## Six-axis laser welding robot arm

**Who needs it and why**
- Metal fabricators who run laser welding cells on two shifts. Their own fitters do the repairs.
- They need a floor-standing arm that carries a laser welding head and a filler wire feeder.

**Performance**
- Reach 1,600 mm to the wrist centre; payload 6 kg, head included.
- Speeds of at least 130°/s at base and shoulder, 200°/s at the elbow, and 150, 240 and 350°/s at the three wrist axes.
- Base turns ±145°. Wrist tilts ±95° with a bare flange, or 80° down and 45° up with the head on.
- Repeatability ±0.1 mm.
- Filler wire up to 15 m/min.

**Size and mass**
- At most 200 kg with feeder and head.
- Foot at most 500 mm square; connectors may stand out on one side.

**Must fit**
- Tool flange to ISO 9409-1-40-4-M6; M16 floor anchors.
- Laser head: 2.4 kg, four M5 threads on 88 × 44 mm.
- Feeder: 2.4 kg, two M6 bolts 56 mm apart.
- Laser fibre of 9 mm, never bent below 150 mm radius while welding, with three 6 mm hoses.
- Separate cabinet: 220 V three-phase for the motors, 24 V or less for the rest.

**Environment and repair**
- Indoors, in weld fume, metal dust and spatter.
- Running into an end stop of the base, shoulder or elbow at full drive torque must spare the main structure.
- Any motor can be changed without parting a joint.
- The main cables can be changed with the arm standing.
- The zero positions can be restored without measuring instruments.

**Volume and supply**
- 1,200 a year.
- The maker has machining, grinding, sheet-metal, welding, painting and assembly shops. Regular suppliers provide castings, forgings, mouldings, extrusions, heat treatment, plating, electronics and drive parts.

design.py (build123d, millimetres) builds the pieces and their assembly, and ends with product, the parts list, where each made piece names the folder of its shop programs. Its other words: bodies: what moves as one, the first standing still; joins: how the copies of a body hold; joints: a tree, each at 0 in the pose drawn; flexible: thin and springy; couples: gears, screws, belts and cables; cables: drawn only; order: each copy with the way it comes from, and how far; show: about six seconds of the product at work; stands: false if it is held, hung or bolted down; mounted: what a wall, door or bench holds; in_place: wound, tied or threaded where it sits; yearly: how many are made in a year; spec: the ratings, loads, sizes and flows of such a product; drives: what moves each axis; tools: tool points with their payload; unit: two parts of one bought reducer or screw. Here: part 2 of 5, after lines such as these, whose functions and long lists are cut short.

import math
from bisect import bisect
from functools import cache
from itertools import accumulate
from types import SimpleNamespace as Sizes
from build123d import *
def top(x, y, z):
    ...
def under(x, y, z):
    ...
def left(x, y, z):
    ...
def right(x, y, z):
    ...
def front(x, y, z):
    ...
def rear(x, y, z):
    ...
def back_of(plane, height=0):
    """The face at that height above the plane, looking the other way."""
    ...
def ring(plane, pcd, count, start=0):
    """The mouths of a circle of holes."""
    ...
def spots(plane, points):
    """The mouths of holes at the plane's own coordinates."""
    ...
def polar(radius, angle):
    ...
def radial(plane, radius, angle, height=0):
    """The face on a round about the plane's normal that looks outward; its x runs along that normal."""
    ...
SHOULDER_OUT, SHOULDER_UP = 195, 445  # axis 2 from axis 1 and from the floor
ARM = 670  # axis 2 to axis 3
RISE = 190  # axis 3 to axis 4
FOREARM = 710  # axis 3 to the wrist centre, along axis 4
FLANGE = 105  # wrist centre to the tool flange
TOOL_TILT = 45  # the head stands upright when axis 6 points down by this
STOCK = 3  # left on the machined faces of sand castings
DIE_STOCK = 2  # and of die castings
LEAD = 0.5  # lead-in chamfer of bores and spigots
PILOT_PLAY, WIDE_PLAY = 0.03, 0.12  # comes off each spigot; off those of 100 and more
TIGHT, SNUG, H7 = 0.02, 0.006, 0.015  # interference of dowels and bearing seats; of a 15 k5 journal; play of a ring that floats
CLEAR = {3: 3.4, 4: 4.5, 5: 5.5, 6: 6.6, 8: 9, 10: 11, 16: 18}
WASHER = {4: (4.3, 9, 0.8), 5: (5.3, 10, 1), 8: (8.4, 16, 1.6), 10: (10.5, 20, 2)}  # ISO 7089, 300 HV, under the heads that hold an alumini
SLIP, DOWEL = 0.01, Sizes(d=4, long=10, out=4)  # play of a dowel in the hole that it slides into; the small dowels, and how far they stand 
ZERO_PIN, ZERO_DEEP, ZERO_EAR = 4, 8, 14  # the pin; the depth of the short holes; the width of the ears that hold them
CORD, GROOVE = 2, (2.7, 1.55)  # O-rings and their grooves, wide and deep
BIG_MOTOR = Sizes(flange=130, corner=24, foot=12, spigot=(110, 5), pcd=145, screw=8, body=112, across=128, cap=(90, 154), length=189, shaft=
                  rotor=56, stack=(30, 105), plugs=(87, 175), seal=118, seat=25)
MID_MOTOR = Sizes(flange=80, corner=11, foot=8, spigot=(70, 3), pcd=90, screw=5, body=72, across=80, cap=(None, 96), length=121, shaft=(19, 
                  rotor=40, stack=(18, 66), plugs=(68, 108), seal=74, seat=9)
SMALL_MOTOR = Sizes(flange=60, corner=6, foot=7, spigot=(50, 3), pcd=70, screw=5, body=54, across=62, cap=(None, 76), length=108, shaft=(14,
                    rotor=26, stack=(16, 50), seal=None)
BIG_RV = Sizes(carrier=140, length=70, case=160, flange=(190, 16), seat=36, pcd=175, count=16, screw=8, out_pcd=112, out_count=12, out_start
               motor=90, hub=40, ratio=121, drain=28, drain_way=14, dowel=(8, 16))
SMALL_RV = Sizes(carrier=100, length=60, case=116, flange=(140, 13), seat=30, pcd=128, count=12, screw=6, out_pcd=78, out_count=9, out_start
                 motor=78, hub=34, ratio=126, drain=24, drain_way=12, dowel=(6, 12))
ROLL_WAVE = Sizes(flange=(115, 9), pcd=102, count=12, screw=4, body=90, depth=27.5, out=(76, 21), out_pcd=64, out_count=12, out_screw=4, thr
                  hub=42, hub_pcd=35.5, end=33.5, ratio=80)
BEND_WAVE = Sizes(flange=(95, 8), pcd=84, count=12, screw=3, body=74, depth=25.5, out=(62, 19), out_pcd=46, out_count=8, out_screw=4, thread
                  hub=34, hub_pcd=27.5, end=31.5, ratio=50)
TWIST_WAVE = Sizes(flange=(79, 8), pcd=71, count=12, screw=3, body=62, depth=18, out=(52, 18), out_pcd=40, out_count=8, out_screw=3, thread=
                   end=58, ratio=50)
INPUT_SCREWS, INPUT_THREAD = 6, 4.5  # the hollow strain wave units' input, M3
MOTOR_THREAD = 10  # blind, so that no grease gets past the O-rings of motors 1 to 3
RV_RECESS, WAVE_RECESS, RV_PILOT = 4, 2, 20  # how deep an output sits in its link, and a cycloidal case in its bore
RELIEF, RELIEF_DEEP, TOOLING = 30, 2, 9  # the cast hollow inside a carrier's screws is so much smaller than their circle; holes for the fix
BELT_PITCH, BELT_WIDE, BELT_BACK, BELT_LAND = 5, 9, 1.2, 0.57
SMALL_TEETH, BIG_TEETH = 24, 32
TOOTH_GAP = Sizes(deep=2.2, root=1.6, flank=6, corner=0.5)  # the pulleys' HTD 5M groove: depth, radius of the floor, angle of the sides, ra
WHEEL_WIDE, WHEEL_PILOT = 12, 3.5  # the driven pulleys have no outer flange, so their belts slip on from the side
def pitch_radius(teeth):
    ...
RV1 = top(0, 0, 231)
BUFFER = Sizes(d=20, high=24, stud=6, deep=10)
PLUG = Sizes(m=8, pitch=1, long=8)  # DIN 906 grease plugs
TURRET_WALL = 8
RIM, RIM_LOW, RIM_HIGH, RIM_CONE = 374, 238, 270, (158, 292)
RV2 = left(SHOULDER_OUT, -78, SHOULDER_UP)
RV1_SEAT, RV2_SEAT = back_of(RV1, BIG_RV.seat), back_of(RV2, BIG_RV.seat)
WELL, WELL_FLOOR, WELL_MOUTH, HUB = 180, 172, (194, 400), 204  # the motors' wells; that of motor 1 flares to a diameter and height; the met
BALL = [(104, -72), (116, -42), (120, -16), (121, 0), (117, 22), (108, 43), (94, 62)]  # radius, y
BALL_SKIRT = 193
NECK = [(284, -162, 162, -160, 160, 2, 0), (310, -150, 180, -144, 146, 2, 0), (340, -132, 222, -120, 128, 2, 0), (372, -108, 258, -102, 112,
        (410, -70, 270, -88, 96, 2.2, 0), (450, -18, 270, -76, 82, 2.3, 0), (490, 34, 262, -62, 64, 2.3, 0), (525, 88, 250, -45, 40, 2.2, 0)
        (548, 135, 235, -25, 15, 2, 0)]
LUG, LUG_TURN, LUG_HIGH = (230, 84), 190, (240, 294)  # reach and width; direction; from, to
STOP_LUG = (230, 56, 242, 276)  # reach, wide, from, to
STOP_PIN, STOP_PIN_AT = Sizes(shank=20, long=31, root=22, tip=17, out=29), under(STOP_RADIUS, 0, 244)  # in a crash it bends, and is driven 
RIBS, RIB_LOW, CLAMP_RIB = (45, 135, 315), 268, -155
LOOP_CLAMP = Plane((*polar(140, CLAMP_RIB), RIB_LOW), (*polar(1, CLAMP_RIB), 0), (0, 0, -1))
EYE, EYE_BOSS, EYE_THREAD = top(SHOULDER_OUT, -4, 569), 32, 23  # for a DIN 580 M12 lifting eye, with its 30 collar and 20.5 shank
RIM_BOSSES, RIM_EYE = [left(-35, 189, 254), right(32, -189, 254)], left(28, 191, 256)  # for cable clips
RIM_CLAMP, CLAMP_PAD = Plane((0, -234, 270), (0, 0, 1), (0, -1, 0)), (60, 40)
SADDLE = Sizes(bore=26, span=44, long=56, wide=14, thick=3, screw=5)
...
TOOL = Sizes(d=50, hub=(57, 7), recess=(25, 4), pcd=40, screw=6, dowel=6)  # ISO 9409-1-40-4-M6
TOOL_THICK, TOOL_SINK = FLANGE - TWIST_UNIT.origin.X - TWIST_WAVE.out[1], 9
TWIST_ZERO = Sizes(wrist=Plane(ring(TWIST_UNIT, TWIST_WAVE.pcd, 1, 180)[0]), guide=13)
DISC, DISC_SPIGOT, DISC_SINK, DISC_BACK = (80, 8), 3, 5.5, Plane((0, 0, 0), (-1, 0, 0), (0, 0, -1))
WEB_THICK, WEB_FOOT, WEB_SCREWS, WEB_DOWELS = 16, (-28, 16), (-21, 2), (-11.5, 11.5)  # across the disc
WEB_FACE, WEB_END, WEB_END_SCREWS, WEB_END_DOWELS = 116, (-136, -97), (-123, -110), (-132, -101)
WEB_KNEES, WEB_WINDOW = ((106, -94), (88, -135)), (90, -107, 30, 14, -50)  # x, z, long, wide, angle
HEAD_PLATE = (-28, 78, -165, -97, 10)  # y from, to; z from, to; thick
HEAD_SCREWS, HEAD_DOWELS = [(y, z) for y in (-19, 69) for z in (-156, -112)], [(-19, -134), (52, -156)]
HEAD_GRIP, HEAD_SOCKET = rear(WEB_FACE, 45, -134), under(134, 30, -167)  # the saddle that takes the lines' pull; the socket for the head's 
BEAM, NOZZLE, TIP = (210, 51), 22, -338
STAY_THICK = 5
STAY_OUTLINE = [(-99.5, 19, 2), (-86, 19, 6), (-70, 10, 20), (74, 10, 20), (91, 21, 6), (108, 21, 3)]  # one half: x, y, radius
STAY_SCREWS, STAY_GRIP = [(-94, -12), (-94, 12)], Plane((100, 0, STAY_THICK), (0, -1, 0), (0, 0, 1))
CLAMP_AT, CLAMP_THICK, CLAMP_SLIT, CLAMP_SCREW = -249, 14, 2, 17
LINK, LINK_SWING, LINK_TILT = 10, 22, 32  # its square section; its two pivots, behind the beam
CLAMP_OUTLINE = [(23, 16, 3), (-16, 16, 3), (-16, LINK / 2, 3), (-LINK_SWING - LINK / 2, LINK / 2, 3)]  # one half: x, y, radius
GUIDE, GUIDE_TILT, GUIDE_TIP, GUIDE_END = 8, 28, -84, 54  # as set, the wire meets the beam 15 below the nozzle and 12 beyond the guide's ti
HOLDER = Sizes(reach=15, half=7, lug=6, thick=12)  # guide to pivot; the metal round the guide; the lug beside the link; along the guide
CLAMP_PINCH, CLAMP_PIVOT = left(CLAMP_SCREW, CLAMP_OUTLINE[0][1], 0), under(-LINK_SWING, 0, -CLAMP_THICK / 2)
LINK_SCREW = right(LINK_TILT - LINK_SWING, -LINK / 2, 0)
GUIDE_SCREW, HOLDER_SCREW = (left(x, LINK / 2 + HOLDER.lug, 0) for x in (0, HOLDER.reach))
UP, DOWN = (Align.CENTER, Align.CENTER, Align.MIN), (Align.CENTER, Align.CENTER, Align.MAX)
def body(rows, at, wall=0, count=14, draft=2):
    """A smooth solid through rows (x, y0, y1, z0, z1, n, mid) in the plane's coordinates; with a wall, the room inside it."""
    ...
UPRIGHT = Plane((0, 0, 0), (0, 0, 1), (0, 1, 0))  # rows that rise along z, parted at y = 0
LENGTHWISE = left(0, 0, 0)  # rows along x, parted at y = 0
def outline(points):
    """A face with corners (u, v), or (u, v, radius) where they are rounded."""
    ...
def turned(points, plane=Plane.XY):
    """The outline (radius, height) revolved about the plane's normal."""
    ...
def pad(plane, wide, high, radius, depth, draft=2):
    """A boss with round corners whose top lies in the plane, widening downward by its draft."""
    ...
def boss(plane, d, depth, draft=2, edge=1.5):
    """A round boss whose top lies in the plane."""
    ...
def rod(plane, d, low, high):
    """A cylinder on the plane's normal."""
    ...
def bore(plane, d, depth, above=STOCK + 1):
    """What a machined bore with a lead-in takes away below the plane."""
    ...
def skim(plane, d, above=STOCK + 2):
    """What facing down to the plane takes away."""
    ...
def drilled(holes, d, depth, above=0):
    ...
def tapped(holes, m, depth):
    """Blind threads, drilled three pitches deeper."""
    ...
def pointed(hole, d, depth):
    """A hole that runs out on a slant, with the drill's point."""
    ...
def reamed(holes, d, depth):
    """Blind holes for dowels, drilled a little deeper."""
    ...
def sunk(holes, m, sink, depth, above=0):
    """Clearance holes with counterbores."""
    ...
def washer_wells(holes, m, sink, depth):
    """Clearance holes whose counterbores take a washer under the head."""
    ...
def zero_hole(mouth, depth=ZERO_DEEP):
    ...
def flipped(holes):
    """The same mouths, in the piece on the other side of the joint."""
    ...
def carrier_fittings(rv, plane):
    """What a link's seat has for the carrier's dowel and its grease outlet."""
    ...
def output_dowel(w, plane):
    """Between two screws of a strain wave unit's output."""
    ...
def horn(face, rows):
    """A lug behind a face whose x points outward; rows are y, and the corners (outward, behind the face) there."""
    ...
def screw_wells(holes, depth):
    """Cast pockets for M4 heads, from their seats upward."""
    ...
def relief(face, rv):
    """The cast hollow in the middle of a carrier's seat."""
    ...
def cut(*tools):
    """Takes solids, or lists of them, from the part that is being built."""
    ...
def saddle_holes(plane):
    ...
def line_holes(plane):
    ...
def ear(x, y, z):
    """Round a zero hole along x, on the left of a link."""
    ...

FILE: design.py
# ---- Turret
@cache
def turret_skin():
    shoulder = left(SHOULDER_OUT, 0, SHOULDER_UP)
    with BuildPart() as skin:
        add(body(NECK, UPRIGHT))
        with BuildSketch(Plane(shoulder.origin, (0, 0, 1), (1, 0, 0))):  # the ball round axis 2
            with BuildLine():
                Spline(*[(r, -y) for r, y in BALL[:4]])
                Spline(*[(r, -y) for r, y in BALL[3:]])
                (r0, y0), (r1, y1) = BALL[0], BALL[-1]
                Polyline((r0, -y0), (r0 - 1, STOCK - y0), (0, STOCK - y0), (0, -y1), (r1, -y1))
            make_face()
        revolve(axis=Axis(shoulder.origin, shoulder.z_dir))
        add(turned([(0, RIM_LOW), (RIM / 2, RIM_LOW, 2), (RIM / 2, RIM_HIGH, 8), RIM_CONE, (0, RIM_CONE[1])]))
        (reach, wide, low, high), (root, heel) = STOP_LUG, HORN_ROOT
        add([horn(face, [(y, [(root, 0), (out, 0), (out, thick), (root, heel)]) for y, out, thick in HORN]) for face in SHOULDER_BUFFERS])
        add([pad(Plane((*polar(LUG[0] - 45, LUG_TURN), LUG_HIGH[1]), (*polar(1, LUG_TURN), 0), (0, 0, 1)), 90, LUG[1], 2, LUG_HIGH[1] - LUG_HIGH[0], 0),
             pad(top(reach - 30, 0, high), 60, wide, 12, high - low, 0), boss(EYE.offset(STOCK), EYE_BOSS, 14, 8),
             pad(RIM_CLAMP.offset(STOCK), *CLAMP_PAD, 6, 14, 0), pad(RIM_CLAMP.offset(-8), 28, 16, 4, 50),
             *[pad(at, 18, 26, 7, 16) for at in RIM_BOSSES], boss(RIM_EYE, 26, 16, 2, 3), pad(SHOULDER_LUG[0], *SHOULDER_LUG[1], 3, -SHOULDER_LUG[0].origin.Y)])
    return skin.part


def cycloid_room(rv, motor, well):
    """As cast, from the seat of a reducer's case to the floor of its motor's well: radius, height."""
    pilot, way, end, floor = rv.case / 2 - 2, motor.spigot[0] / 2 - STOCK, rv.length + 2, rv.motor + STOCK
    return [(pilot, rv.seat - STOCK), (pilot, rv.seat + RV_PILOT - 3), (rv.case / 2 + 1, rv.seat + RV_PILOT - 1), (rv.case / 2 + 1, end, 3), (way, end),
            (way, floor), (well / 2, floor, 3)]


@cache
def turret_rooms():
    """The hollow with both reducers' seats and both wells; and the ways between them."""
    inner, seat, flare = RIM / 2 - TURRET_WALL - 1, BIG_RV.seat - STOCK, WELL_MOUTH[1] - RV1.origin.Z
    with BuildPart() as room:
        add(body(NECK[:6], UPRIGHT, TURRET_WALL, 10))
        add(turned([(0, RIM_LOW - 25), (inner, RIM_LOW - 25), (inner, RIM_HIGH - 5, 6), (RIM_CONE[0] - 9, RIM_CONE[1] - 5), (0, RIM_CONE[1] - 5)]))
        cut(turned([(0, seat), (HUB / 2, seat, 3), (HUB / 2, BIG_RV.motor - 10), (WELL / 2 + TURRET_WALL, BIG_RV.motor + 4), (WELL / 2 + TURRET_WALL, flare - 30),
                    (WELL_MOUTH[0] / 2 + TURRET_WALL - 1, flare), (WELL_MOUTH[0] / 2 + TURRET_WALL - 1, 300), (0, 300)], RV1), rod(RV2, HUB + 4, -60, 260),
                    rod(RV2, 2 * (BALL[0][0] + TURRET_WALL + 2), -60, 12))
        for angle, wide in [*[(a, TURRET_WALL) for a in RIBS], (CLAMP_RIB, SADDLE.wide)]:
            with Locations(Rot(0, 0, angle) * Pos(RIM / 2 - 50, 0, RIB_LOW)):
                Box(100, wide, 34, align=UP, mode=Mode.SUBTRACT)
    through = cycloid_room(BIG_RV, BIG_MOTOR, WELL)
    first = turned([(0, 10), (through[0][0], 10), *through[1:-1], (WELL_FLOOR / 2, through[-1][1], 3), (WELL_FLOOR / 2, flare - 50), (WELL_MOUTH[0] / 2, flare),
                    (WELL_MOUTH[0] / 2, 300), (0, 300)], RV1)
    clear, face, skirt = BALL[0][0] + 1, BALL[0][1] - RV2.origin.Y - STOCK + 0.5, BALL_SKIRT / 2 - STOCK  # the neck gives way to the arm's boss
    second = turned([(0, -60), (clear + 2, -60), (clear, face), (skirt, face), (skirt, seat, 3), *through, (WELL / 2 + 3, 240), (0, 240)], RV2)
    ways = [*[rod(at, d, -14, reach) for at, d, reach in WELL_WAYS], rod(HARNESS_EXIT, TRUNK_WAY, -32, 36)]
    return [room.part, first, second, *ways]


def cycloid_seat(rv, motor, at):
    """What is machined for a reducer's case and its motor."""
    seat, flange = back_of(at, rv.seat), at.offset(rv.motor)
    return [bore(seat, rv.case, RV_PILOT), pad(flange.offset(STOCK + 1), motor.flange + 1, motor.flange + 1, motor.seat, STOCK + 1, 0),
            bore(flange, motor.spigot[0], rv.motor - rv.length)]


@cache
def make_turret():
    wall = BIG_RV.motor - BIG_RV.length
    with BuildPart() as turret:
        add(turret_skin())
        for room in turret_rooms():
            cut(room)
        cut(skim(RV1_SEAT, HUB + 4), cycloid_seat(BIG_RV, BIG_MOTOR, RV1), tapped(CASE1_HOLES, 8, 17))
        cut(skim(right(SHOULDER_OUT, BALL[0][1], SHOULDER_UP), 2 * BALL[0][0] + 2, STOCK), skim(RV2_SEAT, BALL_SKIRT, 40), cycloid_seat(BIG_RV, BIG_MOTOR, RV2),
            tapped(CASE2_HOLES, 8, 17))
        cut(tapped(MOTOR1_HOLES + MOTOR2_HOLES, 8, MOTOR_THREAD), drilled(GREASE1 + GREASE2, PLUG.m, wall + STOCK),
            tapped(saddle_holes(LOOP_CLAMP), SADDLE.screw, 11),
            skim(EYE, EYE_BOSS + 8), tapped([EYE.location], 12, EYE_THREAD), skim(RIM_CLAMP, 80), drilled(saddle_holes(RIM_CLAMP), SADDLE.screw, 12),
            tapped(rim_holes(), 4, 6), tapped([RIM_EYE.location], 5, 7))
        cut(skim(STOP_PIN_AT, STOP_PIN.root + 2), rod(STOP_PIN_AT, STOP_PIN.shank, -STOP_PIN.long - 2, 0),
            tapped([face.location for face in SHOULDER_BUFFERS], BUFFER.stud, BUFFER.deep + 2))
        cut(pointed(WAIST_ZERO.way, 2 * ZERO_PIN, waist_way_deep()), zero_hole(WAIST_ZERO.turret, WAIST_ZERO.guide + 3), zero_hole(SHOULDER_ZERO.turret, SHOULDER_ZERO.guide))
    return turret.part


def waist_way_deep():
    return LUG_HIGH[1] - LUG_HIGH[0] - WAIST_ZERO.guide - 2


def rim_holes():
    return [hole for at in RIM_BOSSES for hole in ring(at, 12, 2, 90)]


def stop_pin_profile():
    """Its shoulder lies on z = 0. Left soft, so that it bends at the shoulder before the turret's lug is harmed."""
    pin, shank = STOP_PIN, (STOP_PIN.shank + 2 * TIGHT) / 2
    return [(0, -pin.long), (shank - 1, -pin.long), (shank, 2 - pin.long), (shank, 0), (pin.root / 2, 0), (pin.root / 2, 3), (pin.tip / 2, pin.out - 1),
            (pin.tip / 2 - 1, pin.out), (0, pin.out)]


def make_stop_pin():
    return turned(stop_pin_profile())


def elbow_pin_profile():
    """The collar's seat lies on z = 0. Left soft, so that the neck bends before the arm's boss is harmed."""
    pin, shank = ELBOW_PIN, (ELBOW_PIN.shank + 2 * TIGHT) / 2
    return [(0, -pin.long), (shank - 1, -pin.long), (shank, 2 - pin.long), (shank, 0), (pin.sleeve / 2, 0), (pin.sleeve / 2, pin.collar), (pin.neck / 2 + 1, pin.collar),
            (pin.neck / 2, pin.collar + 1), (pin.neck / 2, pin.out - 1), (pin.neck / 2 - 1, pin.out), (0, pin.out)]


def make_elbow_pin():
    with BuildPart() as pin:
        add(turned(elbow_pin_profile()))
        cut(tapped([Pos(0, 0, ELBOW_PIN.out)], *ELBOW_PIN.puller))
    return pin.part


# ---- Upper arm
def pocket_shape(end, more=0):
    """The tear-shaped pocket at one end, in the plane right(0, y, 0)."""
    x, z, r = end.tip
    big, far = end.pocket / 2 + more, math.hypot(x, z - end.z)
    way, spread = math.degrees(math.atan2(z - end.z, x)), math.degrees(math.acos((big - r - more) / far))
    on_big, on_tip = (lambda a: Vector(polar(big, a)) + (0, end.z)), (lambda a: Vector(polar(r + more, a)) + (x, z))
    with BuildSketch() as shape:
        with BuildLine():
            ThreePointArc(on_big(way + spread), on_big(way + 180), on_big(way - spread))
            Line(on_big(way - spread), on_tip(way - spread))
            ThreePointArc(on_tip(way - spread), on_tip(way), on_tip(way + spread))
            Line(on_tip(way + spread), on_big(way + spread))
        make_face()
    return shape.sketch


def arm_floor(end):
    return right(0, end.floor, end.z)


def arm_shelf(end):
    return right(end.bar[0], end.shelf, end.bar[1])


def arm_holes(end):
    return ring(arm_floor(end), end.rv.out_pcd, end.rv.out_count, end.rv.out_start)


def arm_tooling():
    return ring(left(0, LOWER.face, 0), 30, 3, 60) + [left(0, UPPER.face, ARM).location]


def pad_holes():
    return [hole for at in ARM_PADS for hole in line_holes(at)]


@cache
def arm_skin():
    angle, wide, high, face = ARM_STOP
    x, z = polar(STOP2_RADIUS, 90 - angle)
    near, far = (Vector(at.position.X, POST_RIB.face, at.position.Z) for at in ELBOW_BUFFERS)
    with BuildPart() as panel:  # stands a little proud behind the crease
        with BuildSketch(right(0, -ARM_PARTING - 20, 0)):
            with BuildLine():
                Spline(*ARM_CREASE)
                Polyline(ARM_CREASE[-1], (-140, ARM_CREASE[-1][1]), (-140, 690), (ARM_CREASE[0][0], 690), ARM_CREASE[0])
            make_face()
        extrude(amount=100)
        add(body([(x, f + 5, r - 5, low + 5, out + 2.5, n, mid) for x, f, r, low, out, n, mid in ARM_ROWS[7:14]], ARM_PLANE), mode=Mode.INTERSECT)
    with BuildPart() as skin:
        add(body(ARM_ROWS, ARM_PLANE, count=44))
        add(panel.part)
        add([*[boss(left(0, end.face + RV_RECESS + STOCK, end.z), end.boss, end.face + RV_RECESS + STOCK + ARM_PARTING - 8, 1.5) for end in (LOWER, UPPER)],
             *[pad(at, 44, 14, 7, 24, 3) for at in ARM_PADS],
             pad(Plane(left(x, face, z).location * Rot(0, 0, angle)), wide, high, 6, face + ARM_PARTING + 0.5, 3),
             *[boss(at * Pos(0, 0, STOCK), POST, at.position.Y + STOCK + ARM_PARTING + 0.5, 3) for at in ELBOW_BUFFERS],
             *[pad(at, 28, 18, 4, at.origin.Y + ARM_PARTING - 1, 3) for at in POST_WEBS],
             pad(Plane(Plane((near + far) / 2, far - near, (0, 1, 0)).location * Pos(0, POST_RIB.inward)), POST_RIB.long, POST_RIB.wide, 3, POST_RIB.face + ARM_PARTING - 2, 3),
             pad(ELBOW_ZERO.arm.shift_origin(ELBOW_ZERO.arm.origin + (0, 0, 3.5)), ZERO_EAR, ELBOW_EAR[1], 3, ELBOW_EAR[0] + ARM_PARTING - 3)])
        for end in (LOWER, UPPER):
            cut(relief(left(0, end.face, end.z), end.rv), boss(right(0, end.face + STOCK, end.z), end.rv.carrier - 2 * STOCK, 8, 5))
    return skin.part


@cache
def arm_rooms():
    with BuildPart() as room:
        add(body(ARM_ROWS[6:13], ARM_PLANE, ARM_WALL))
        for end in (LOWER, UPPER):
            extrude(right(0, -60, 0) * pocket_shape(end, ARM_WALL), 200, mode=Mode.SUBTRACT)
            add(rod(top(*end.way), TRUNK_WAY, -24, 24))
        cut([pad(back_of(at, POST_FOOT - at.origin.Y), POST + 28, POST, POST / 2, 22, 3) for at in POST_WEBS])
    pockets = []
    for end in (LOWER, UPPER):
        with BuildPart() as pocket:
            extrude(right(0, -ARM_INNER - ARM_WALL - 3, 0) * pocket_shape(end), 150)
            add(turned([(0, 0), (end.pocket / 2 - 2, 0, 2), (end.pocket / 2 - 1, 60), (0, 60)], arm_floor(end)))
            cut(pad(arm_shelf(end), 150, SADDLE.wide, 1, 12, 0))  # the bar for the cable clamp
            if end is LOWER:
                cut(boss(ARM_EARTH.offset(2), 14, 14, 4, 0.5))
        pockets.append(pocket.part)
    return [room.part, *pockets]


@cache
def make_upper_arm():
    with BuildPart() as arm:
        add(arm_skin())
        for room in arm_rooms():
            cut(room)
        for end in (LOWER, UPPER):
            rv, rim, floor = end.rv, left(0, end.face + RV_RECESS, end.z), arm_floor(end)
            cut(skim(rim, end.boss + 6), bore(rim, rv.carrier, RV_RECESS), washer_wells(arm_holes(end), rv.out_screw, rv.out_screw + 1, 32),
                carrier_fittings(rv, left(0, end.face, end.z)), tapped(ring(floor, LID_PCD, 3), 4, 8),
                drilled(saddle_holes(arm_shelf(end)), SADDLE.screw, 13))
        cut(drilled(arm_tooling(), TOOLING, 32), drilled(ELBOW_BUFFERS, POST + 1, 0, STOCK + 1), drilled(ELBOW_BUFFERS, ELBOW_PIN.shank, ELBOW_PIN.long + 1),
            tapped(pad_holes(), LINE_CLAMP.screw, LINE_CLAMP.thread), [pointed(at, *RIVET) for at in ARM_RIVETS])
        cut(skim(ARM_EARTH, 18), tapped([ARM_EARTH.location], 5, 11), zero_hole(SHOULDER_ZERO.arm), zero_hole(ELBOW_ZERO.arm))
    return arm.part


def make_lid(end):
    with BuildPart() as lid:
        with BuildSketch():
            Circle(end.lid / 2)
            with PolarLocations(LID_PCD / 2, 3):
                Circle(CLEAR[4] / 2, mode=Mode.SUBTRACT)
        extrude(amount=LID_THICK)
    return lid.part


def make_lower_lid():
    return make_lid(LOWER)


def make_upper_lid():
    return make_lid(UPPER)


# ---- Elbow
def belt_cover_shape(inset):
    """The keyhole outline round axis 4 and its motor; u points to the motor."""
    r, (root, tip), end, corner = HOUSING / 2 - 1 - inset, BRACKET_HIGH, BRACKET_END - inset, 18 - inset / 2
    a, b = root / 2 - inset, tip / 2 - inset
    u, bend = math.sqrt(r * r - a * a), corner * (1 - math.sqrt(0.5))
    with BuildSketch() as shape:
        with BuildLine():
            ThreePointArc((u, a), (-r, 0), (u, -a))
            Line((u, -a), (end - corner, -b))
            ThreePointArc((end - corner, -b), (end - bend, bend - b), (end, corner - b))
            Line((end, corner - b), (end, b - corner))
            ThreePointArc((end, b - corner), (end - bend, b - bend), (end - corner, b))
            Line((end - corner, b), (u, a))
        make_face()
    return shape.sketch


def motor4_slots():
    return ring(rear(HOUSING_REAR.origin.X, MOTOR4.origin.Y, RISE), SMALL_MOTOR.pcd, 4, 45)

@cache
def elbow_skin():
    r, back, nose = BARREL / 2, HOUSING_REAR.origin.X - STOCK, HOUSING_NOSE.origin.X + STOCK
    with BuildPart() as skin:
        add(body(ELBOW_NECK, UPRIGHT))
        add(turned([(0, BARREL_END - STOCK), (r - 1.3, BARREL_END - STOCK), (r, 0), (CUP_MOUTH[0] / 2, CUP_MOUTH[1], 3), (0, CUP_MOUTH[1])], left(0, 0, 0)))
        add(turned([(0, back), (HOUSING / 2, back), (HOUSING / 2, NOSE_FROM, 40), (NOSE / 2, nose), (0, nose)], front(0, 0, RISE)))
        add(pad(SIDE_BOX.offset(STOCK), *SIDE_SIZE, STOCK - SIDE_BOX.origin.Y + 0.5, BOX_DRAFT))
        extrude(rear(back + 0.5, 0, RISE) * belt_cover_shape(-0.5), back + 0.5 - MOTOR4.origin.X - STOCK)
        add([*[pad(top(x, -2, FEEDER_ON), 14, 48, 7, 22, 3) for x in FEEDER_BARS], *[boss(at, LEAD_GLAND.hex + 6, 10, 10) for at in BOX_GLANDS],
             *[pad(radial(left(0, 0, 0), r + high, -a, y), long, 16, 5, high + 10, 4) for a, y, long, high in BARREL_PADS], pad(NECK_PAD, 46, 14, 7, 28, 2),
             pad(REAR_PAD, 22, 50, 5, 12, 4), pad(LINE_PAD, LINE_CLAMP.long + 2, LINE_CLAMP.wide + 2, 3, 12, 4),
             ear(ROLL_EARS[0], ROLL_ZERO_AT[0], RISE + ROLL_ZERO_AT[1])])
        add([horn(face, [(y, [(low, 0), (high, 0), (high - drop, thick), (low - drop, thick)]) for y, low, high, thick, drop in rows])
             for face, rows in zip(STRIKERS, (NECK_STRIKER, BARREL_STRIKER))])
        extrude(left(0, 31, 0) * mirror(outline([(*p, 6) for p in NECK_PANEL]), Plane.XZ, mode=Mode.PRIVATE), 30, (0, 1, 0), taper=-3, mode=Mode.SUBTRACT)
    return skin.part


@cache
def elbow_rooms():
    skirt = BARREL_SKIRT / 2 - STOCK
    third = turned([(0, -25), (skirt, -25), (skirt, SMALL_RV.seat - STOCK, 3), *cycloid_room(SMALL_RV, MID_MOTOR, CUP), (CUP / 2 + 1, 130), (0, 130)], RV3)
    step, unit, shoulder = ROLL_SEAT.origin.X - STOCK, ROLL_WAVE.body / 2 - STOCK, ROLL_SHOULDER / 2 - STOCK
    with BuildPart() as room:
        add(body([(z, a, b, c, min(d, 31), n, mid) for z, a, b, c, d, n, mid in ELBOW_NECK[2:]], UPRIGHT, ELBOW_WALL, 10))
        cut(rod(left(0, 0, 0), BARREL - 6, -70, 70), rod(front(0, 0, RISE), HOUSING - 8, 90, 150), rod(front(0, 0, RISE), HOUSING - 8, 218, 260))
        add(turned([(0, 60), (ROLL_BORE / 2 - STOCK, 60), (ROLL_BORE / 2 - STOCK, step, 3), (unit, step), (unit, step + 18), (64, step + 18, 5), (64, NOSE_FROM, 12),
                    (54, 226, 3), (shoulder, 226), (shoulder, 285), (0, 285)], front(0, 0, RISE)))
        add(pad(right(SIDE_BOX.origin.X, -175, SIDE_BOX.origin.Z), *SIDE_OPENING, 105, 0))
        add([pad(right(SIDE_BOX.origin.X + 3, -100, SIDE_BOX.origin.Z), 66, 84, 14, 72, 0), pad(*CUP_WAY, 0)])
        cut(boss(back_of(Plane(FEEDER_HOLES[1]), -FEEDER_THREAD - 6), 14, 10, 5))
    return [room.part, third]


@cache
def make_elbow():
    wall, bracket = SMALL_RV.motor - SMALL_RV.length, MOTOR4.origin.X - HOUSING_REAR.origin.X
    with BuildPart() as elbow:
        add(elbow_skin())
        for room in elbow_rooms():
            cut(room)
        cut(skim(right(0, BARREL_END, 0), BARREL), skim(RV3_SEAT, BARREL_SKIRT, 30), cycloid_seat(SMALL_RV, MID_MOTOR, RV3), tapped(CASE3_HOLES, 6, 14),
            tapped(MOTOR3_HOLES, 5, MOTOR_THREAD), drilled(GREASE3, PLUG.m, wall + STOCK))
        extrude(HOUSING_REAR * belt_cover_shape(-4), STOCK + 1, mode=Mode.SUBTRACT)
        cut(skim(ROLL_SEAT, ROLL_BORE, 40), bore(ROLL_SEAT, ROLL_WAVE.body, 17), tapped(ROLL_HOLES, 4, 9), tapped(spots(HOUSING_REAR, BELT_COVER_SCREWS[:3]), 4, 9),
            drilled(spots(HOUSING_REAR, BELT_COVER_SCREWS[3:]), 4, bracket + STOCK + 1))
        cut(skim(HOUSING_NOSE, NOSE + 10), bore(HOUSING_NOSE, ROLL_BEARING[1] + H7, NOSE_SEAT), rod(HOUSING_NOSE, ROLL_SHOULDER, -24, 0), tapped(NOSE_HOLES, 4, 9),
            rod(NOSE_RING, ROLL_BEARING[1] + 2 * GROOVE[1], -GROOVE[0] / 2, GROOVE[0] / 2))
        with BuildSketch(Plane(MOTOR4.origin, (0, 1, 0), (-1, 0, 0))):  # motor 4 slides on its bracket
            SlotCenterToCenter(TENSION, SMALL_MOTOR.spigot[0] + 0.4)
            with PolarLocations(SMALL_MOTOR.pcd / 2, 4, 45, rotate=False):
                SlotCenterToCenter(TENSION, CLEAR[5])
        extrude(amount=bracket + 1, mode=Mode.SUBTRACT)
        with Locations(Pos(MOTOR4.origin + (0, -35, 0))):
            Box(STOCK + 2, 90, 100, align=(Align.MIN, Align.MIN, Align.CENTER), mode=Mode.SUBTRACT)
        cut(skim(SIDE_BOX, 170), tapped(spots(SIDE_BOX, SIDE_SCREWS), 4, 9), rod(GLAND_HOLE, TRUNK_WAY, -GLAND_WALL, 1),
            drilled(GLAND_SCREWS, TRUNK_GLAND.screw, 13, 1), [rod(at, LEAD_GLAND.m, -GLAND_WALL - 4, 0) for at in BOX_GLANDS], rod(ROLL_WAY, GROMMET.d, -12, 0))
        cut(drilled(spots(JUNCTION_SEAT, JUNCTION_SCREWS), JUNCTION.ear[0] + 2, 0, 3), tapped(spots(JUNCTION_SEAT, JUNCTION_SCREWS), 4, 8))
        cut(tapped(FEEDER_HOLES, 6, FEEDER_THREAD), tapped(ring(NECK_PAD, 30, 2), 5, 6), tapped(ring(REAR_PAD, 36, 2, 90), 4, 6),
            tapped(line_holes(LINE_PAD), LINE_CLAMP.screw, LINE_CLAMP.thread), zero_hole(ELBOW_ZERO.elbow, ELBOW_ZERO.guide), zero_hole(ROLL_ZERO.elbow))
    return elbow.part


@cache
def belt_cover_form():
    """Outside and room, as cast; the joint face lies on z = 0."""
    with BuildPart() as outer:
        loft([Plane.XY.offset(z) * belt_cover_shape(inset)
              for z, inset in ((-DIE_STOCK, 0), (BELT_COVER - 5, 1), (BELT_COVER - 1.5, 2.5), (BELT_COVER, 6))], ruled=True)
        add(boss(top(0, 0, BELT_COVER + COVER_BOSS[1]), COVER_BOSS[0], COVER_BOSS[1] + 1, 6))
        cut(screw_wells(spots(top(0, 0, BELT_COVER_SEAT), BELT_COVER_SCREWS), 8))
    with BuildPart() as room:
        loft([Plane.XY.offset(z) * belt_cover_shape(inset)
              for z, inset in ((-DIE_STOCK - 1, COVER_WALL), (BELT_COVER - COVER_WALL - 2, COVER_WALL + 1.2),
                               (BELT_COVER - COVER_WALL, COVER_WALL + 3))], ruled=True)
        cut([boss(under(u, v, -DIE_STOCK - 2), 12, BELT_COVER + 4, 3, 0.5) for u, v in BELT_COVER_SCREWS])
        add([boss(top(0, 0, BELT_COVER + COVER_BOSS[1] + 1), LINER_SEAL[1] - 4, 12, 3, 0.5),
             boss(top(0, 0, BELT_COVER + COVER_BOSS[1] - COVER_WALL), COVER_BOSS[0] - 2 * COVER_WALL, 7, 10)])
    return outer.part, room.part


def make_belt_cover():
    outer, room = belt_cover_form()
    with BuildPart() as cover:
        add(outer)
        cut(room)
        cut(skim(under(0, 0, 0), 340), drilled(spots(top(0, 0, BELT_COVER_SEAT), BELT_COVER_SCREWS), CLEAR[4], BELT_COVER),
            rod(Plane.XY, LINER_SEAL[1], 10, BELT_COVER + 10))
    return cover.part


@cache
def side_cover_form():
    wide, high, corner = SIDE_SIZE
    with BuildPart() as outer:
        for z, inset in ((-DIE_STOCK, 0), (SIDE_COVER - 7, 0.6), (SIDE_COVER, 8)):
            with BuildSketch(Plane.XY.offset(z)):
                RectangleRounded(wide - 2 * inset, high - 2 * inset, corner - inset / 2)
        loft(ruled=True)
        cut(screw_wells(spots(top(0, 0, SIDE_COVER_SEAT), SIDE_SCREWS), 9))
    with BuildPart() as room:
        add(pad(top(0, 0, SIDE_COVER - COVER_WALL), SIDE_OPENING[0] + 2, SIDE_OPENING[1] + 2, SIDE_OPENING[2], SIDE_COVER, 5))
    return outer.part, room.part


def make_side_cover():
    outer, room = side_cover_form()
    with BuildPart() as cover:
        add(outer)
        cut(room)
        cut(skim(under(0, 0, 0), 180), drilled(spots(top(0, 0, SIDE_COVER_SEAT), SIDE_SCREWS), CLEAR[4], SIDE_COVER))
    return cover.part


# ---- Forearm
def cheek_shape(inset, round_inset=None):
    """The forearm from the side, in the plane right(0, y, 0)."""
    r = CHEEK - (inset if round_inset is None else round_inset)
    heights = [CHEEK * math.sin(math.radians(a)) + s * inset * k for a, s, k in zip(CHEEK_JOINS, (-1, 1), (1.05, 1.15))]
    upper, lower = ((FOREARM - math.sqrt(r * r - z * z), z) for z in heights)
    over, below = [(x, z - inset) for x, z in FORE_TOP], [(x, z + inset) for x, z in FORE_UNDER]
    over[0], below[-1] = (over[0][0] + inset / 2, over[0][1]), (below[-1][0] + inset, below[-1][1])
    with BuildSketch() as shape:
        with BuildLine():
            Spline(*over, upper)
            ThreePointArc(upper, (FOREARM + r, 0), lower)
            Spline(lower, *below)
            ThreePointArc(below[-1], (FORE_REAR[0] + inset, FORE_REAR[1] - inset / 5), over[0])
        make_face()
    return shape.sketch


def cheek_holes(side, y=FORE_SIDE):
    return [(left if side > 0 else right)(x, side * y, z).location for x, z in CHEEK_SCREWS]


@cache
def forearm_skin():
    with BuildPart() as skin:
        loft([right(0, y, 0) * cheek_shape(inset) for y, inset in ((-FORE_SIDE - STOCK, 0), (0, -2), (FORE_SIDE + STOCK, 0))], ruled=True)
        add([body(FORE_NECK, LENGTHWISE, count=10), ear(ROLL_EARS[1], *ROLL_ZERO_AT),
             pad(left(FOREARM + BEND_ZERO_AT - 3, BEND_EAR, 0), ZERO_EAR + 3, ZERO_EAR, 3, BEND_EAR - FORK + 4),
             pad(Plane(left(FOREARM, BEND_EAR, 0).location * Rot(0, 0, -RIM_BAR[0]) * Pos(CHEEK - RIM_BAR[2], 0, 0)), 4 * RIM_BAR[2], RIM_BAR[1], 2, BEND_EAR - FORK + 4)])
    return skin.part


@cache
def forearm_rooms():
    """Between the cheeks, with the channel; the motors' bay, which opens only into the cheeks; and the belt room in each cheek."""
    x0, x1, z0, z1, half = BAY
    with BuildPart() as middle:
        with BuildSketch(top(0, 0, -90)):
            with BuildLine():
                ThreePointArc((FORK_FROM + 22, -25), (FORK_FROM, 0), (FORK_FROM + 22, 25))
                for s in (-1, 1):
                    Spline((FORK_FROM + 22, s * 25), (FORK_FROM + 60, s * 36), (FORK_OPEN, s * FORK), tangents=[(0.92, s * 0.38), (1, 0)])
                Polyline((FORK_OPEN, -FORK), (FOREARM + 100, -FORK), (FOREARM + 100, FORK), (FORK_OPEN, FORK))
            make_face()
        extrude(amount=230)
        cut(boss(BEND_UNIT.offset(STOCK), CARRIER_BORE - 2, 8, 8, 0.5), pad(left(*FORK_BAR[:3]), *FORK_BAR[3:], 3, 8, 5))
        add(turned([(0, FORE_START - 30), (21, FORE_START - 30), (21, SHAFT_TO - STOCK), (13, SHAFT_TO - STOCK), (13, FORE_SEAT + STOCK), (CHANNEL / 2, FORE_SEAT + STOCK, 3),
                    (CHANNEL / 2, FORK_FROM + 60), (0, FORK_FROM + 60)], front(0, 0, 0)))
        add([rod(BEND_UNIT, BEND_WAVE.body - 2 * STOCK, -20, 10), rod(CARRIER_SEAT, CARRIER_BORE - 2 * STOCK, -20, 10)])
    with BuildPart() as bay:
        add(pad(top((x0 + x1) / 2, 0, z1), x1 - x0, 2 * half, 10, z1 - z0, 0) & extrude(right(0, 0, 0) * cheek_shape(FORE_WALL - 1), FORE_FLOOR, both=True,
            mode=Mode.PRIVATE))
        add([pad(left(x, FORE_FLOOR + 8, MOTOR_HIGH), WINDOW, WINDOW - 2, 6, 2 * FORE_FLOOR + 16, 0) for x in (BEND_X, TWIST_X)])
    sides = []
    for side, plates, seat in ((-1, PLATE5_HOLES, right(FOREARM, BEND_UNIT.origin.Y - BEND_WALL, 0)), (1, PLATE6_HOLES, CARRIER_SEAT.offset(STOCK))):
        with BuildPart() as room:
            loft([right(0, side * y, 0) * cheek_shape(inset) for y, inset in ((FORE_FLOOR, FORE_WALL + 0.3), (FORE_SIDE + 25, FORE_WALL - 1))])
            cut([boss(at, 12, 50, 1, 0.5) for at in cheek_holes(side, FORE_SIDE + 26)], [boss(at * Pos(0, 0, STOCK), 12, 8, 4, 0.5) for at in plates],
                rod(seat, 2 * CHEEK - 4, -12, 0))
        sides.append(room.part)
    return [middle.part, bay.part, *sides]


def forearm_dowels():
    return flipped(spots(front(SHAFT_TO, 0, 0), SHAFT_DOWEL.at))


@cache
def make_forearm():
    neck, seat = rear(FORE_START, 0, 0), front(FORE_SEAT, 0, 0)
    with BuildPart() as forearm:
        add(forearm_skin())
        for room in forearm_rooms():
            cut(room)
        cut(skim(neck, 124), bore(neck, ROLL_BEARING[0], SHAFT_TO - FORE_START), rod(seat, SHAFT_BORE, -14, STOCK + 1), drilled(SHAFT_HOLES, CLEAR[5], 14),
            skim(seat, SHAFT_PCD + WASHER[5][1] + 1), reamed(forearm_dowels(), SHAFT_DOWEL.d + SLIP, SHAFT_DOWEL.out + 1))
        cut(drilled(FORE_TOOLING, TOOLING, 2 * FORE_FLOOR + 1, 1), [pointed(at, GROMMET.d, FORE_WAY_DEEP) for at in FORE_WAYS],
            zero_hole(ROLL_ZERO.forearm, ROLL_ZERO.guide), zero_hole(BEND_ZERO.forearm, BEND_ZERO.guide))
        for side in (-1, 1):
            cut(rod((left if side > 0 else right)(530, side * FORE_SIDE, 30), 520, 0, STOCK + 1), tapped(cheek_holes(side), 4, 10))
        cut(drilled(PLATE5_HOLES + PLATE6_HOLES, 18, 0, STOCK + 1), drilled(PLATE5_HOLES + PLATE6_HOLES, 5, 16))
        cut(skim(BEND_UNIT, CARRIER_BORE - 0.5), bore(BEND_UNIT, BEND_WAVE.body, BEND_WALL + 1), drilled(BEND_HOLES, 3, BEND_WALL + 1),
            skim(CARRIER_SEAT, CARRIER.flange[0] + 1), bore(CARRIER_SEAT, CARRIER_BORE, 14), drilled(CARRIER_HOLES, 4, 14))
    return forearm.part


@cache
def cheek_cover_form(side):
    with BuildPart() as outer:
        skirt, *crown = [right(0, side * y, 0) * cheek_shape(*insets) for y, *insets in COVER_CROWN]
        loft([skirt, crown[0]])
        loft(crown)
        cut(screw_wells(cheek_holes(side, COVER_SEAT), 14))
    with BuildPart() as room:
        loft([right(0, side * y, 0) * cheek_shape(*insets) for y, *insets in COVER_ROOM], ruled=True)
        cut([boss(at * Rot(180, 0, 0), 13, 30, 2.5, 0.5) for at in cheek_holes(side, FORE_SIDE - DIE_STOCK - 2)])
        add(boss((left if side > 0 else right)(FOREARM, side * (COVER_CROWN[-1][0] + 1), 0), CAP_BORE - 4, 10, 3, 0.5))
    return outer.part, room.part


def make_cheek_cover(side):
    outer, room = cheek_cover_form(side)
    facing = left if side > 0 else right
    with BuildPart() as cover:
        add(outer)
        cut(room)
        cut(skim(back_of(facing(530, side * FORE_SIDE, 30)), 520), drilled(cheek_holes(side, COVER_SEAT), CLEAR[4], 16),
            rod(facing(FOREARM, side * COVER_ROOM[-1][0], 0), CAP_BORE, -0.5, 6))
    return cover.part


def make_left_cover():
    return make_cheek_cover(1)


def make_right_cover():
    return make_cheek_cover(-1)


# ---- Wrist body
@cache
def wrist_skin():
    r, low, high, end = WRIST_HUB / 2, WRIST_RELIEF[0][1] - STOCK, WRIST_LEFT.origin.Y + STOCK, TWIST_UNIT.origin.X + STOCK
    with BuildPart() as skin:
        add(turned([(0, low), (r - 4, low), (r, 0), (r - 1.5, high), (0, high)], left(0, 0, 0)))
        add(turned([(0, 5), (26, 5), (TWIST_HOUSING / 2 - 3, 48, 8), (TWIST_HOUSING / 2 - 2.5, 56), (TWIST_HOUSING / 2, 58, 2), (TWIST_HOUSING / 2 - 0.5, end),
                    (0, end)], front(0, 0, 0)))
        add([pad(facing(CHIN[0], side * CHIN_HALF, CHIN[1]), *CHIN[2:], 3, CHIN_HALF) for facing, side in ((left, 1), (right, -1))])
    return skin.part


@cache
def wrist_room():
    r, floor, step = WRIST_ROOM / 2 - STOCK, WRIST_FLOOR.origin.Y + STOCK, TWIST_UNIT.origin.X - TWIST_WAVE.depth + 2
    with BuildPart() as room:
        add(turned([(0, floor), (r, floor, 3), (r + 1, 70), (0, 70)], left(0, 0, 0)))
        add(turned([(0, 10), (GEAR_WAY / 2 - 5, 10), (GEAR_WAY / 2 - STOCK, step), (TWIST_WAVE.body / 2 - STOCK, step, 2), (TWIST_WAVE.body / 2 - STOCK, 100),
                    (0, 100)], front(0, 0, 0)))
    return room.part


@cache
def make_wrist_body():
    with BuildPart() as wrist:
        add(wrist_skin())
        cut(wrist_room())
        cut([skim(right(0, y, 0), d, 20) for d, y in WRIST_RELIEF], bore(WRIST_FACE.offset(WAVE_RECESS), WRIST_PILOT, WAVE_RECESS))
        cut(skim(WRIST_LEFT, WRIST_HUB + 4), bore(WRIST_LEFT, WRIST_BEARING[1] + H7, WRIST_LEFT.origin.Y - WRIST_BEARING_AT + 1), skim(WRIST_FLOOR, WRIST_ROOM, 55),
            washer_wells(WRIST_HOLES, 4, WRIST_SINK, 10), rod(WRIST_RING, WRIST_BEARING[1] + 2 * GROOVE[1], -GROOVE[0] / 2, GROOVE[0] / 2))
        cut(skim(TWIST_UNIT, TWIST_HOUSING + 4), bore(TWIST_UNIT, TWIST_WAVE.body, TWIST_WAVE.depth + 0.5), rod(TWIST_UNIT, GEAR_WAY, -TWIST_WAVE.depth - 34, 0),
            tapped(TWIST_HOLES, 3, 8))
        cut(drilled(output_dowel(BEND_WAVE, WRIST_FACE), DOWEL.d - TIGHT, 10), rod(GEAR_PORT, PLUG.m, -14, 1), zero_hole(BEND_ZERO.wrist, BEND_ZERO.deep),
            zero_hole(TWIST_ZERO.wrist, TWIST_ZERO.guide))
    return wrist.part


# ---- Turned, milled and laser-cut pieces
def hollow_shaft_profile():
    """The reducer's output face lies on z = 0. The nose bearing sits on a k5 journal against the collar."""
    (flange, thick), journal, end, long = SHAFT_FLANGE, (ROLL_BEARING[0] + 2 * SNUG) / 2, (ROLL_BEARING[0] - PILOT_PLAY) / 2, SHAFT_TO - SHAFT_FROM
    pilot, way, collar, seat = ROLL_WAVE.out[0] / 2 + PILOT_PLAY / 2, SHAFT_BORE / 2, LINER.collar, ROLL_BEARING_AT.origin.X - SHAFT_FROM
    return [(way, collar[1]), (collar[0] / 2, collar[1]), (collar[0] / 2, 0), (pilot, 0), (pilot, LEAD - WAVE_RECESS), (pilot + LEAD, -WAVE_RECESS),
            (flange / 2, -WAVE_RECESS), (flange / 2, thick),
            (SHAFT_STEM / 2 + LEAD, thick), (SHAFT_STEM / 2, thick + LEAD), (SHAFT_STEM / 2, seat - sum(SHAFT_COLLAR[1:])),
            (SHAFT_COLLAR[0] / 2, seat - SHAFT_COLLAR[1]), (SHAFT_COLLAR[0] / 2, seat), (journal, seat), (journal, seat + ROLL_BEARING[2]),
            (end, seat + ROLL_BEARING[2] + 1), (end, long - 1), (end - 1, long), (way + LEAD, long), (way, long - LEAD)]


def shaft_dowels():
    return spots(top(0, 0, SHAFT_TO - SHAFT_FROM), SHAFT_DOWEL.at)


def make_hollow_shaft():
    with BuildPart() as shaft:
        add(turned(hollow_shaft_profile()))
        cut(drilled(wave_output_holes(ROLL_WAVE, top(0, 0, SHAFT_FLANGE[1])), CLEAR[4], SHAFT_FLANGE[1]), tapped(SHAFT_END_HOLES, 5, 12))
        cut(drilled(output_dowel(ROLL_WAVE, top(0, 0, SHAFT_FLANGE[1])), DOWEL.d - TIGHT, SHAFT_FLANGE[1]),
            reamed(shaft_dowels(), SHAFT_DOWEL.d - TIGHT, SHAFT_DOWEL.long - SHAFT_DOWEL.out))
        with BuildSketch(SHAFT_SLOT_AT):
            SlotOverall(*SHAFT_SLOT[1:])
        extrude(amount=SHAFT_STEM, mode=Mode.SUBTRACT)
    return shaft.part


def liner_profile():
    """Keeps hoses off the fast input shaft; its collar is caught between the reducer and the hollow shaft."""
    (collar, thick), way, end = LINER.collar, LINER.bore / 2, LINER.end - SHAFT_FROM
    return [(way + LEAD, end), (LINER.d / 2 - LEAD, end), (LINER.d / 2, end + 2 * LEAD), (LINER.d / 2, 0), (collar / 2 + 0.045, 0), (collar / 2 + 0.045, thick - LEAD), (collar / 2 - LEAD, thick),
            (way, thick), (way, end + LEAD)]


def make_liner():
    return turned(liner_profile())


def nose_cap_profile():
    (d, thick), pilot, seal = NOSE_CAP, (ROLL_BEARING[1] - PILOT_PLAY) / 2, ROLL_SEAL[1] / 2
    return [(NOSE_WAY / 2, -NOSE_PILOT), (pilot - LEAD, -NOSE_PILOT), (pilot, LEAD - NOSE_PILOT), (pilot, 0), (d / 2, 0), (d / 2, thick - 1), (d / 2 - 1, thick),
            (seal + LEAD, thick), (seal, thick - LEAD), (seal, thick - ROLL_SEAL[2] - LEAD), (NOSE_WAY / 2, thick - ROLL_SEAL[2] - LEAD)]


def make_nose_cap():
    with BuildPart() as cap:
        add(turned(nose_cap_profile()))
        cut(sunk(NOSE_CAP_HOLES, 4, NOSE_SINK, NOSE_CAP[1], 1))
    return cap.part


def tip_radius(teeth):
    return pitch_radius(teeth) - BELT_LAND


def groove_side(teeth, cutter=0):
    """One side of a groove on +x: its floor, both ends of its flank, and where its corner meets the rim; with a cutter's radius, the same for that cutter's centre."""
    gap, tip = TOOTH_GAP, tip_radius(teeth)
    along, into, middle = Vector(polar(1, gap.flank)), Vector(polar(1, gap.flank + 90)), Vector(tip - gap.deep + gap.root, 0)
    start = middle + into * (gap.root + gap.corner)
    corner = start + along * (math.sqrt((tip - gap.corner) ** 2 - start.dot(into) ** 2) - start.dot(along))
    return middle - (gap.root - cutter, 0), middle + into * (gap.root - cutter), corner - into * (gap.corner + cutter), corner.normalized() * (tip + cutter)


@cache
def toothed(teeth):
    """An HTD 5M pulley's outline, with a groove on +x."""
    side = groove_side(teeth)
    grooves = [[[Vector(p.X, s * p.Y).rotate(Axis.Z, 360 * k / teeth) for p in side] for s in (-1, 1)] for k in range(teeth)]
    with BuildSketch() as shape:
        with BuildLine():
            for (before, after), (following, _) in zip(grooves, grooves[1:] + grooves[:1]):
                RadiusArc(before[3], before[2], -TOOTH_GAP.corner)
                Line(before[2], before[1])
                ThreePointArc(before[1], before[0], after[1])
                Line(after[1], after[2])
                RadiusArc(after[2], after[3], -TOOTH_GAP.corner)
                RadiusArc(after[3], following[3], -tip_radius(teeth))
        make_face()
    return shape.sketch


def wheel_holes(w, height):
    return ring(top(0, 0, height), w.hub_pcd, INPUT_SCREWS)


def make_wheel(w):
    """The pulley on a strain wave unit's input."""
    with BuildPart() as pulley:
        extrude(toothed(BIG_TEETH), WHEEL_WIDE)
        cut(bore(under(0, 0, 0), w.hub + PILOT_PLAY, WHEEL_PILOT), rod(Plane.XY, w.bore, 0, WHEEL_WIDE))
        cut(drilled(wheel_holes(w, WHEEL_WIDE), CLEAR[3], WHEEL_WIDE - WHEEL_PILOT))
    return pulley.part


def make_roll_pulley():
    return make_wheel(ROLL_WAVE)


def make_bend_pulley():
    return make_wheel(BEND_WAVE)

def make_motor_plate():
    long, wide, thick = MOTOR_PLATE
    with BuildPart() as plate:
        with BuildSketch():
            RectangleRounded(long, wide, 5)
            Circle(SMALL_MOTOR.spigot[0] / 2 + 0.1, mode=Mode.SUBTRACT)
            with PolarLocations(SMALL_MOTOR.pcd / 2, 4, 45):
                Circle(CLEAR[5] / 2, mode=Mode.SUBTRACT)
            with PolarLocations(PLATE_SPAN / 2, 2):
                SlotCenterToCenter(TENSION + 1, CLEAR[5], mode=Mode.SUBTRACT)
        extrude(amount=thick)
    return plate.part


def carrier_profile():
    """On axis 5, with z as the forearm's y. The cross shaft's bearings slide into their nests, each against a shoulder."""
    seat, (flange, thick), pilot = CARRIER_SEAT.origin.Y, CARRIER.flange, (CARRIER_BORE - WIDE_PLAY) / 2
    journal, nest, (inner, outer), wide = (WRIST_BEARING[0] + TIGHT) / 2, (SHAFT_BEARING[1] + H7) / 2, SHAFT_BEARINGS_AT, SHAFT_BEARING[2]
    step, face = seat - CARRIER.pilot, seat + thick
    return [(nest + LEAD, inner), (journal - LEAD, inner), (journal, inner + LEAD), (journal, inner + WRIST_BEARING[2]),
            (CARRIER.shoulder / 2, inner + WRIST_BEARING[2]), (CARRIER.shoulder / 2, step),
            (pilot - LEAD, step), (pilot, step + LEAD), (pilot, seat), (flange / 2, seat), (flange / 2, face), (nest + LEAD, face), (nest, face - LEAD),
            (nest, outer), (CARRIER.way / 2, outer),
            (CARRIER.way / 2, inner + wide), (nest, inner + wide), (nest, inner + LEAD)]


def carrier_flange_holes():
    return ring(top(0, 0, CARRIER_SEAT.origin.Y + CARRIER.flange[1]), CARRIER_PCD, len(CARRIER_HOLES), 30)


def jacking_holes():
    """Two screws in these push the carrier out with its bearings, shaft and gear, when a shim is changed."""
    return ring(top(0, 0, CARRIER_SEAT.origin.Y + CARRIER.flange[1]), CARRIER_PCD, 2)


def make_bearing_carrier():
    with BuildPart() as carrier:
        add(turned(carrier_profile()))
        cut(drilled(carrier_flange_holes(), CLEAR[4], CARRIER.flange[1]), drilled(jacking_holes(), 4, CARRIER.flange[1]))
    return carrier.part


def gear_key_seat():
    """The floor of the keyseat for a mitre gear; the cone's apex is the origin."""
    return Plane((MITRE.bore / 2 - GEAR_KEY.seat, 0, GEAR_KEY.at), (0, 0, 1), (1, 0, 0))


def cross_shaft_profile():
    """On axis 5, with z as the forearm's y."""
    s, gear, journal, end = CROSS_SHAFT, (MITRE.bore - SLIP) / 2, (SHAFT_BEARING[0] + SNUG) / 2, (SMALL_MOTOR.shaft[0] - PILOT_PLAY) / 2
    step = SHAFT_BEARINGS_AT[1] + SHAFT_BEARING[2] + s.shim[1] - LEAD
    return [(0, s.start), (gear - LEAD, s.start), (gear, s.start + LEAD), (gear, GEAR_SHOULDER), (s.collar / 2, GEAR_SHOULDER), (s.collar / 2, SHAFT_BEARINGS_AT[0]),
            (journal, SHAFT_BEARINGS_AT[0]),
            (journal, step - LEAD), (end, step), (end, s.end - LEAD), (end - LEAD, s.end), (0, s.end)]


def make_cross_shaft():
    s = CROSS_SHAFT
    with BuildPart() as shaft:
        add(turned(cross_shaft_profile()))
        cut(gear_key_seat().location * make_key(GEAR_KEY.wide, GEAR_KEY.long))
        with BuildSketch(key_seat()):
            SlotOverall(s.key[1], s.key[0])
        extrude(amount=s.seat + 1, mode=Mode.SUBTRACT)
    return shaft.part


def key_seat():
    return Plane((SMALL_MOTOR.shaft[0] / 2 - CROSS_SHAFT.seat, 0, CROSS_SHAFT.key_at), (0, 0, 1), (1, 0, 0))


def round_cap_profile():
    """Its spigot is bonded into a cheek cover, and comes off with it."""
    r, deep = (CAP_BORE - WIDE_PLAY) / 2, COVER_WALL
    return [(0, 0), (r - 2, 0), (r - 2, -deep), (r - LEAD, -deep), (r, LEAD - deep), (r, 0), (CAP / 2, 0), (CAP / 2, CAP_THICK - LEAD), (CAP / 2 - LEAD, CAP_THICK),
            (0, CAP_THICK)]


def make_round_cap():
    return turned(round_cap_profile())


def tool_holes(plane):
    return ring(plane, TOOL.pcd, 4, 45)


def dowel_hole(plane):
    return ring(plane, TOOL.pcd, 1, 90)


def tool_flange_profile():
    """ISO 9409-1-40-4-M6; the tool's face lies on z = 0."""
    pilot, seat, (hub, high) = TWIST_WAVE.out[0] / 2 + PILOT_PLAY / 2, -TOOL_THICK, TOOL.hub
    back, recess = seat - WAVE_RECESS, TOOL.recess[0] / 2
    return [(0, seat), (pilot, seat), (pilot, back + LEAD), (pilot + LEAD, back), (hub / 2, back), (hub / 2, back + high), (TOOL.d / 2, back + high),
            (TOOL.d / 2, -LEAD), (TOOL.d / 2 - LEAD, 0),
            (recess + LEAD, 0), (recess, -LEAD), (recess, -TOOL.recess[1]), (0, -TOOL.recess[1])]


def make_tool_flange():
    with BuildPart() as flange:
        add(turned(tool_flange_profile()))
        cut(drilled(tool_holes(Plane.XY), TOOL.screw, TOOL_THICK), drilled(dowel_hole(Plane.XY), TOOL.dowel + 0.01, TOOL_THICK),
            sunk(wave_output_holes(TWIST_WAVE, Plane.XY), 3, TOOL_SINK, TOOL_THICK, 1))
        cut(drilled(output_dowel(TWIST_WAVE, Plane.XY), DOWEL.d - TIGHT, TOOL_THICK))
    return flange.part


def disc_screws(plane):
    return spots(plane, [(0, v) for v in WEB_SCREWS])


def disc_dowels():
    return spots(top(0, 0, DISC[1]), [(0, v) for v in WEB_DOWELS])


def twist_zero_holes(plane):
    return ring(plane, TWIST_WAVE.pcd, 1, 180)


def disc_profile():
    (d, thick), spigot = DISC, (TOOL.recess[0] - PILOT_PLAY) / 2
    return [(0, -DISC_SPIGOT), (spigot - LEAD, -DISC_SPIGOT), (spigot, LEAD - DISC_SPIGOT), (spigot, 0), (d / 2 - LEAD, 0), (d / 2, LEAD), (d / 2, thick - LEAD),
            (d / 2 - LEAD, thick), (0, thick)]


def make_bracket_disc():
    thick = DISC[1]
    with BuildPart() as disc:
        add(turned(disc_profile()))
        cut(drilled(tool_holes(top(0, 0, thick)), CLEAR[6], thick), drilled(dowel_hole(top(0, 0, thick)), TOOL.dowel - 0.03, thick),
            sunk(disc_screws(DISC_BACK), 5, DISC_SINK, thick, DISC_SPIGOT), reamed(disc_dowels(), DOWEL.d + SLIP, DOWEL.out + 1),
            drilled(twist_zero_holes(top(0, 0, thick)), ZERO_PIN + SLIP, thick))
    return disc.part


def web_outline():
    foot = [Vector(FLANGE + DISC[1], v).rotate(Axis.Z, -TOOL_TILT) for v in WEB_FOOT]
    return [(foot[0].X, foot[0].Y), WEB_KNEES[1], (WEB_FACE, WEB_END[0]), (WEB_FACE, WEB_END[1]), (*WEB_KNEES[0], 6), (foot[1].X, foot[1].Y)]


def web_holes(foot=WEB_SCREWS, end=WEB_END_SCREWS):
    return [Rot(0, 0, -TOOL_TILT) * rear(FLANGE + DISC[1], v, 0).location for v in foot] + [front(WEB_FACE, z, 0).location for z in end]


def web_dowels():
    return web_holes(WEB_DOWELS, WEB_END_DOWELS)


def make_bracket_web():
    """Drawn flat: its y is the head's z."""
    x, z, long, wide, angle = WEB_WINDOW
    with BuildPart() as web:
        with BuildSketch():
            add(outline(web_outline()))
            with Locations((x, z)):
                SlotOverall(long, wide, rotation=angle, mode=Mode.SUBTRACT)
        extrude(amount=WEB_THICK / 2, both=True)
        cut(tapped(web_holes(), 5, 9), drilled(web_dowels(), DOWEL.d - TIGHT, DOWEL.long - DOWEL.out))
    return web.part


def plate_holes(points):
    return spots(top(0, 0, HEAD_PLATE[4]), points)


def plate_saddle_holes():
    return saddle_holes(top(HEAD_GRIP.origin.Y, HEAD_GRIP.origin.Z, HEAD_PLATE[4]))


def make_head_plate():
    """Drawn flat: its x and y are the head's y and z."""
    y0, y1, z0, z1, thick = HEAD_PLATE
    with BuildPart() as plate:
        extrude(outline([(y0, z0, 3), (y1, z0, 3), (y1, z1, 3), (y0, z1, 3)]), thick)
        cut(drilled(plate_holes(HEAD_SCREWS), CLEAR[5], thick), sunk(plate_holes([(0, z) for z in WEB_END_SCREWS]), 5, DISC_SINK, thick, 1))
        cut(drilled(plate_holes([(0, z) for z in WEB_END_DOWELS]), DOWEL.d + SLIP, thick), drilled(plate_holes(HEAD_DOWELS), DOWEL.d - TIGHT, thick),
            drilled(plate_saddle_holes(), SADDLE.screw, thick))
    return plate.part


def both_halves(half):
    """An outline from the corners on one side of x."""
    return outline([*half, *[(x, -y, r) for x, y, r in half[::-1]]])


def make_fibre_stay():
    with BuildPart() as stay:
        extrude(both_halves(STAY_OUTLINE), STAY_THICK, (0, 0, 1))
        cut(drilled(spots(top(0, 0, STAY_THICK), STAY_SCREWS), CLEAR[5], STAY_THICK), drilled(line_holes(STAY_GRIP), LINE_CLAMP.screw, STAY_THICK))
    return stay.part


def make_wire_clamp():
    """A slit collar on the nozzle tube, whose tail carries the link."""
    half = CLAMP_OUTLINE[0][1]
    with BuildPart() as clamp:
        with BuildSketch():
            add(both_halves(CLAMP_OUTLINE))
            Circle(NOZZLE / 2, mode=Mode.SUBTRACT)
            Rectangle(2 * half, CLAMP_SLIT, align=(Align.MIN, Align.CENTER), mode=Mode.SUBTRACT)
        extrude(amount=CLAMP_THICK / 2, both=True)
        cut(rod(CLAMP_PINCH, CLEAR[4], -half, 0), rod(CLAMP_PINCH, 4, -2 * half, 0), rod(CLAMP_PIVOT, 4, -CLAMP_THICK, 0))
    return clamp.part


def link_outline():
    """From the side; the holder's pivot is the origin."""
    r, end = LINK / 2, LINK_TILT - LINK_SWING + LINK / 2
    return [(-r, -r, r - 1), (end, -r, 1), (end, r, 1), (-r, r, r - 1)]


def make_wire_link():
    with BuildPart() as link:
        extrude(outline(link_outline()), LINK / 2, both=True)
        cut(rod(Plane.XY, 4, -LINK / 2, LINK / 2), rod(LINK_SCREW, CLEAR[4], -LINK, 0))
    return link.part


def holder_outline():
    """Along the guide, which is the origin; the lug lies beside the link."""
    h, side, end = HOLDER.half, LINK / 2, HOLDER.reach + HOLDER.thick / 2
    return [(-h, -h, 3), (h, -h, 3), (h, side, 2.5), (end, side, 1), (end, side + HOLDER.lug, 1), (-h, side + HOLDER.lug, 3)]


def make_wire_holder():
    with BuildPart() as holder:
        with BuildSketch():
            add(outline(holder_outline()))
            Circle(GUIDE / 2, mode=Mode.SUBTRACT)
        extrude(amount=HOLDER.thick / 2, both=True)
        cut(rod(GUIDE_SCREW, 4, -GUIDE_SCREW.origin.Y, 0), rod(HOLDER_SCREW, CLEAR[4], -HOLDER.lug, 0))
    return holder.part


# ---- Servo motors, bought; the flange lies on z = 0, the sockets on +x
def octagon(wide, across):
    with BuildSketch() as shape:
        Rectangle(wide, wide)
        Rectangle(across, across, rotation=45, mode=Mode.INTERSECT)
    return shape.sketch


def motor_holes(m, height=0):
    return ring(top(0, 0, height), m.pcd, 4, 45)


def motor_rooms(m):
    """From and to: the windings, the brake, the encoder."""
    return (m.stack[0] - 6, m.stack[1] + 6), (m.stack[1] + 12, m.cap[1] - 3), (m.cap[1], m.length - 4)


def o_ring_groove(plane, d):
    return turned([(d / 2 + s * GROOVE[0] / 2, z) for s, z in ((-1, 1), (-1, -GROOVE[1]), (1, -GROOVE[1]), (1, 1))], plane)
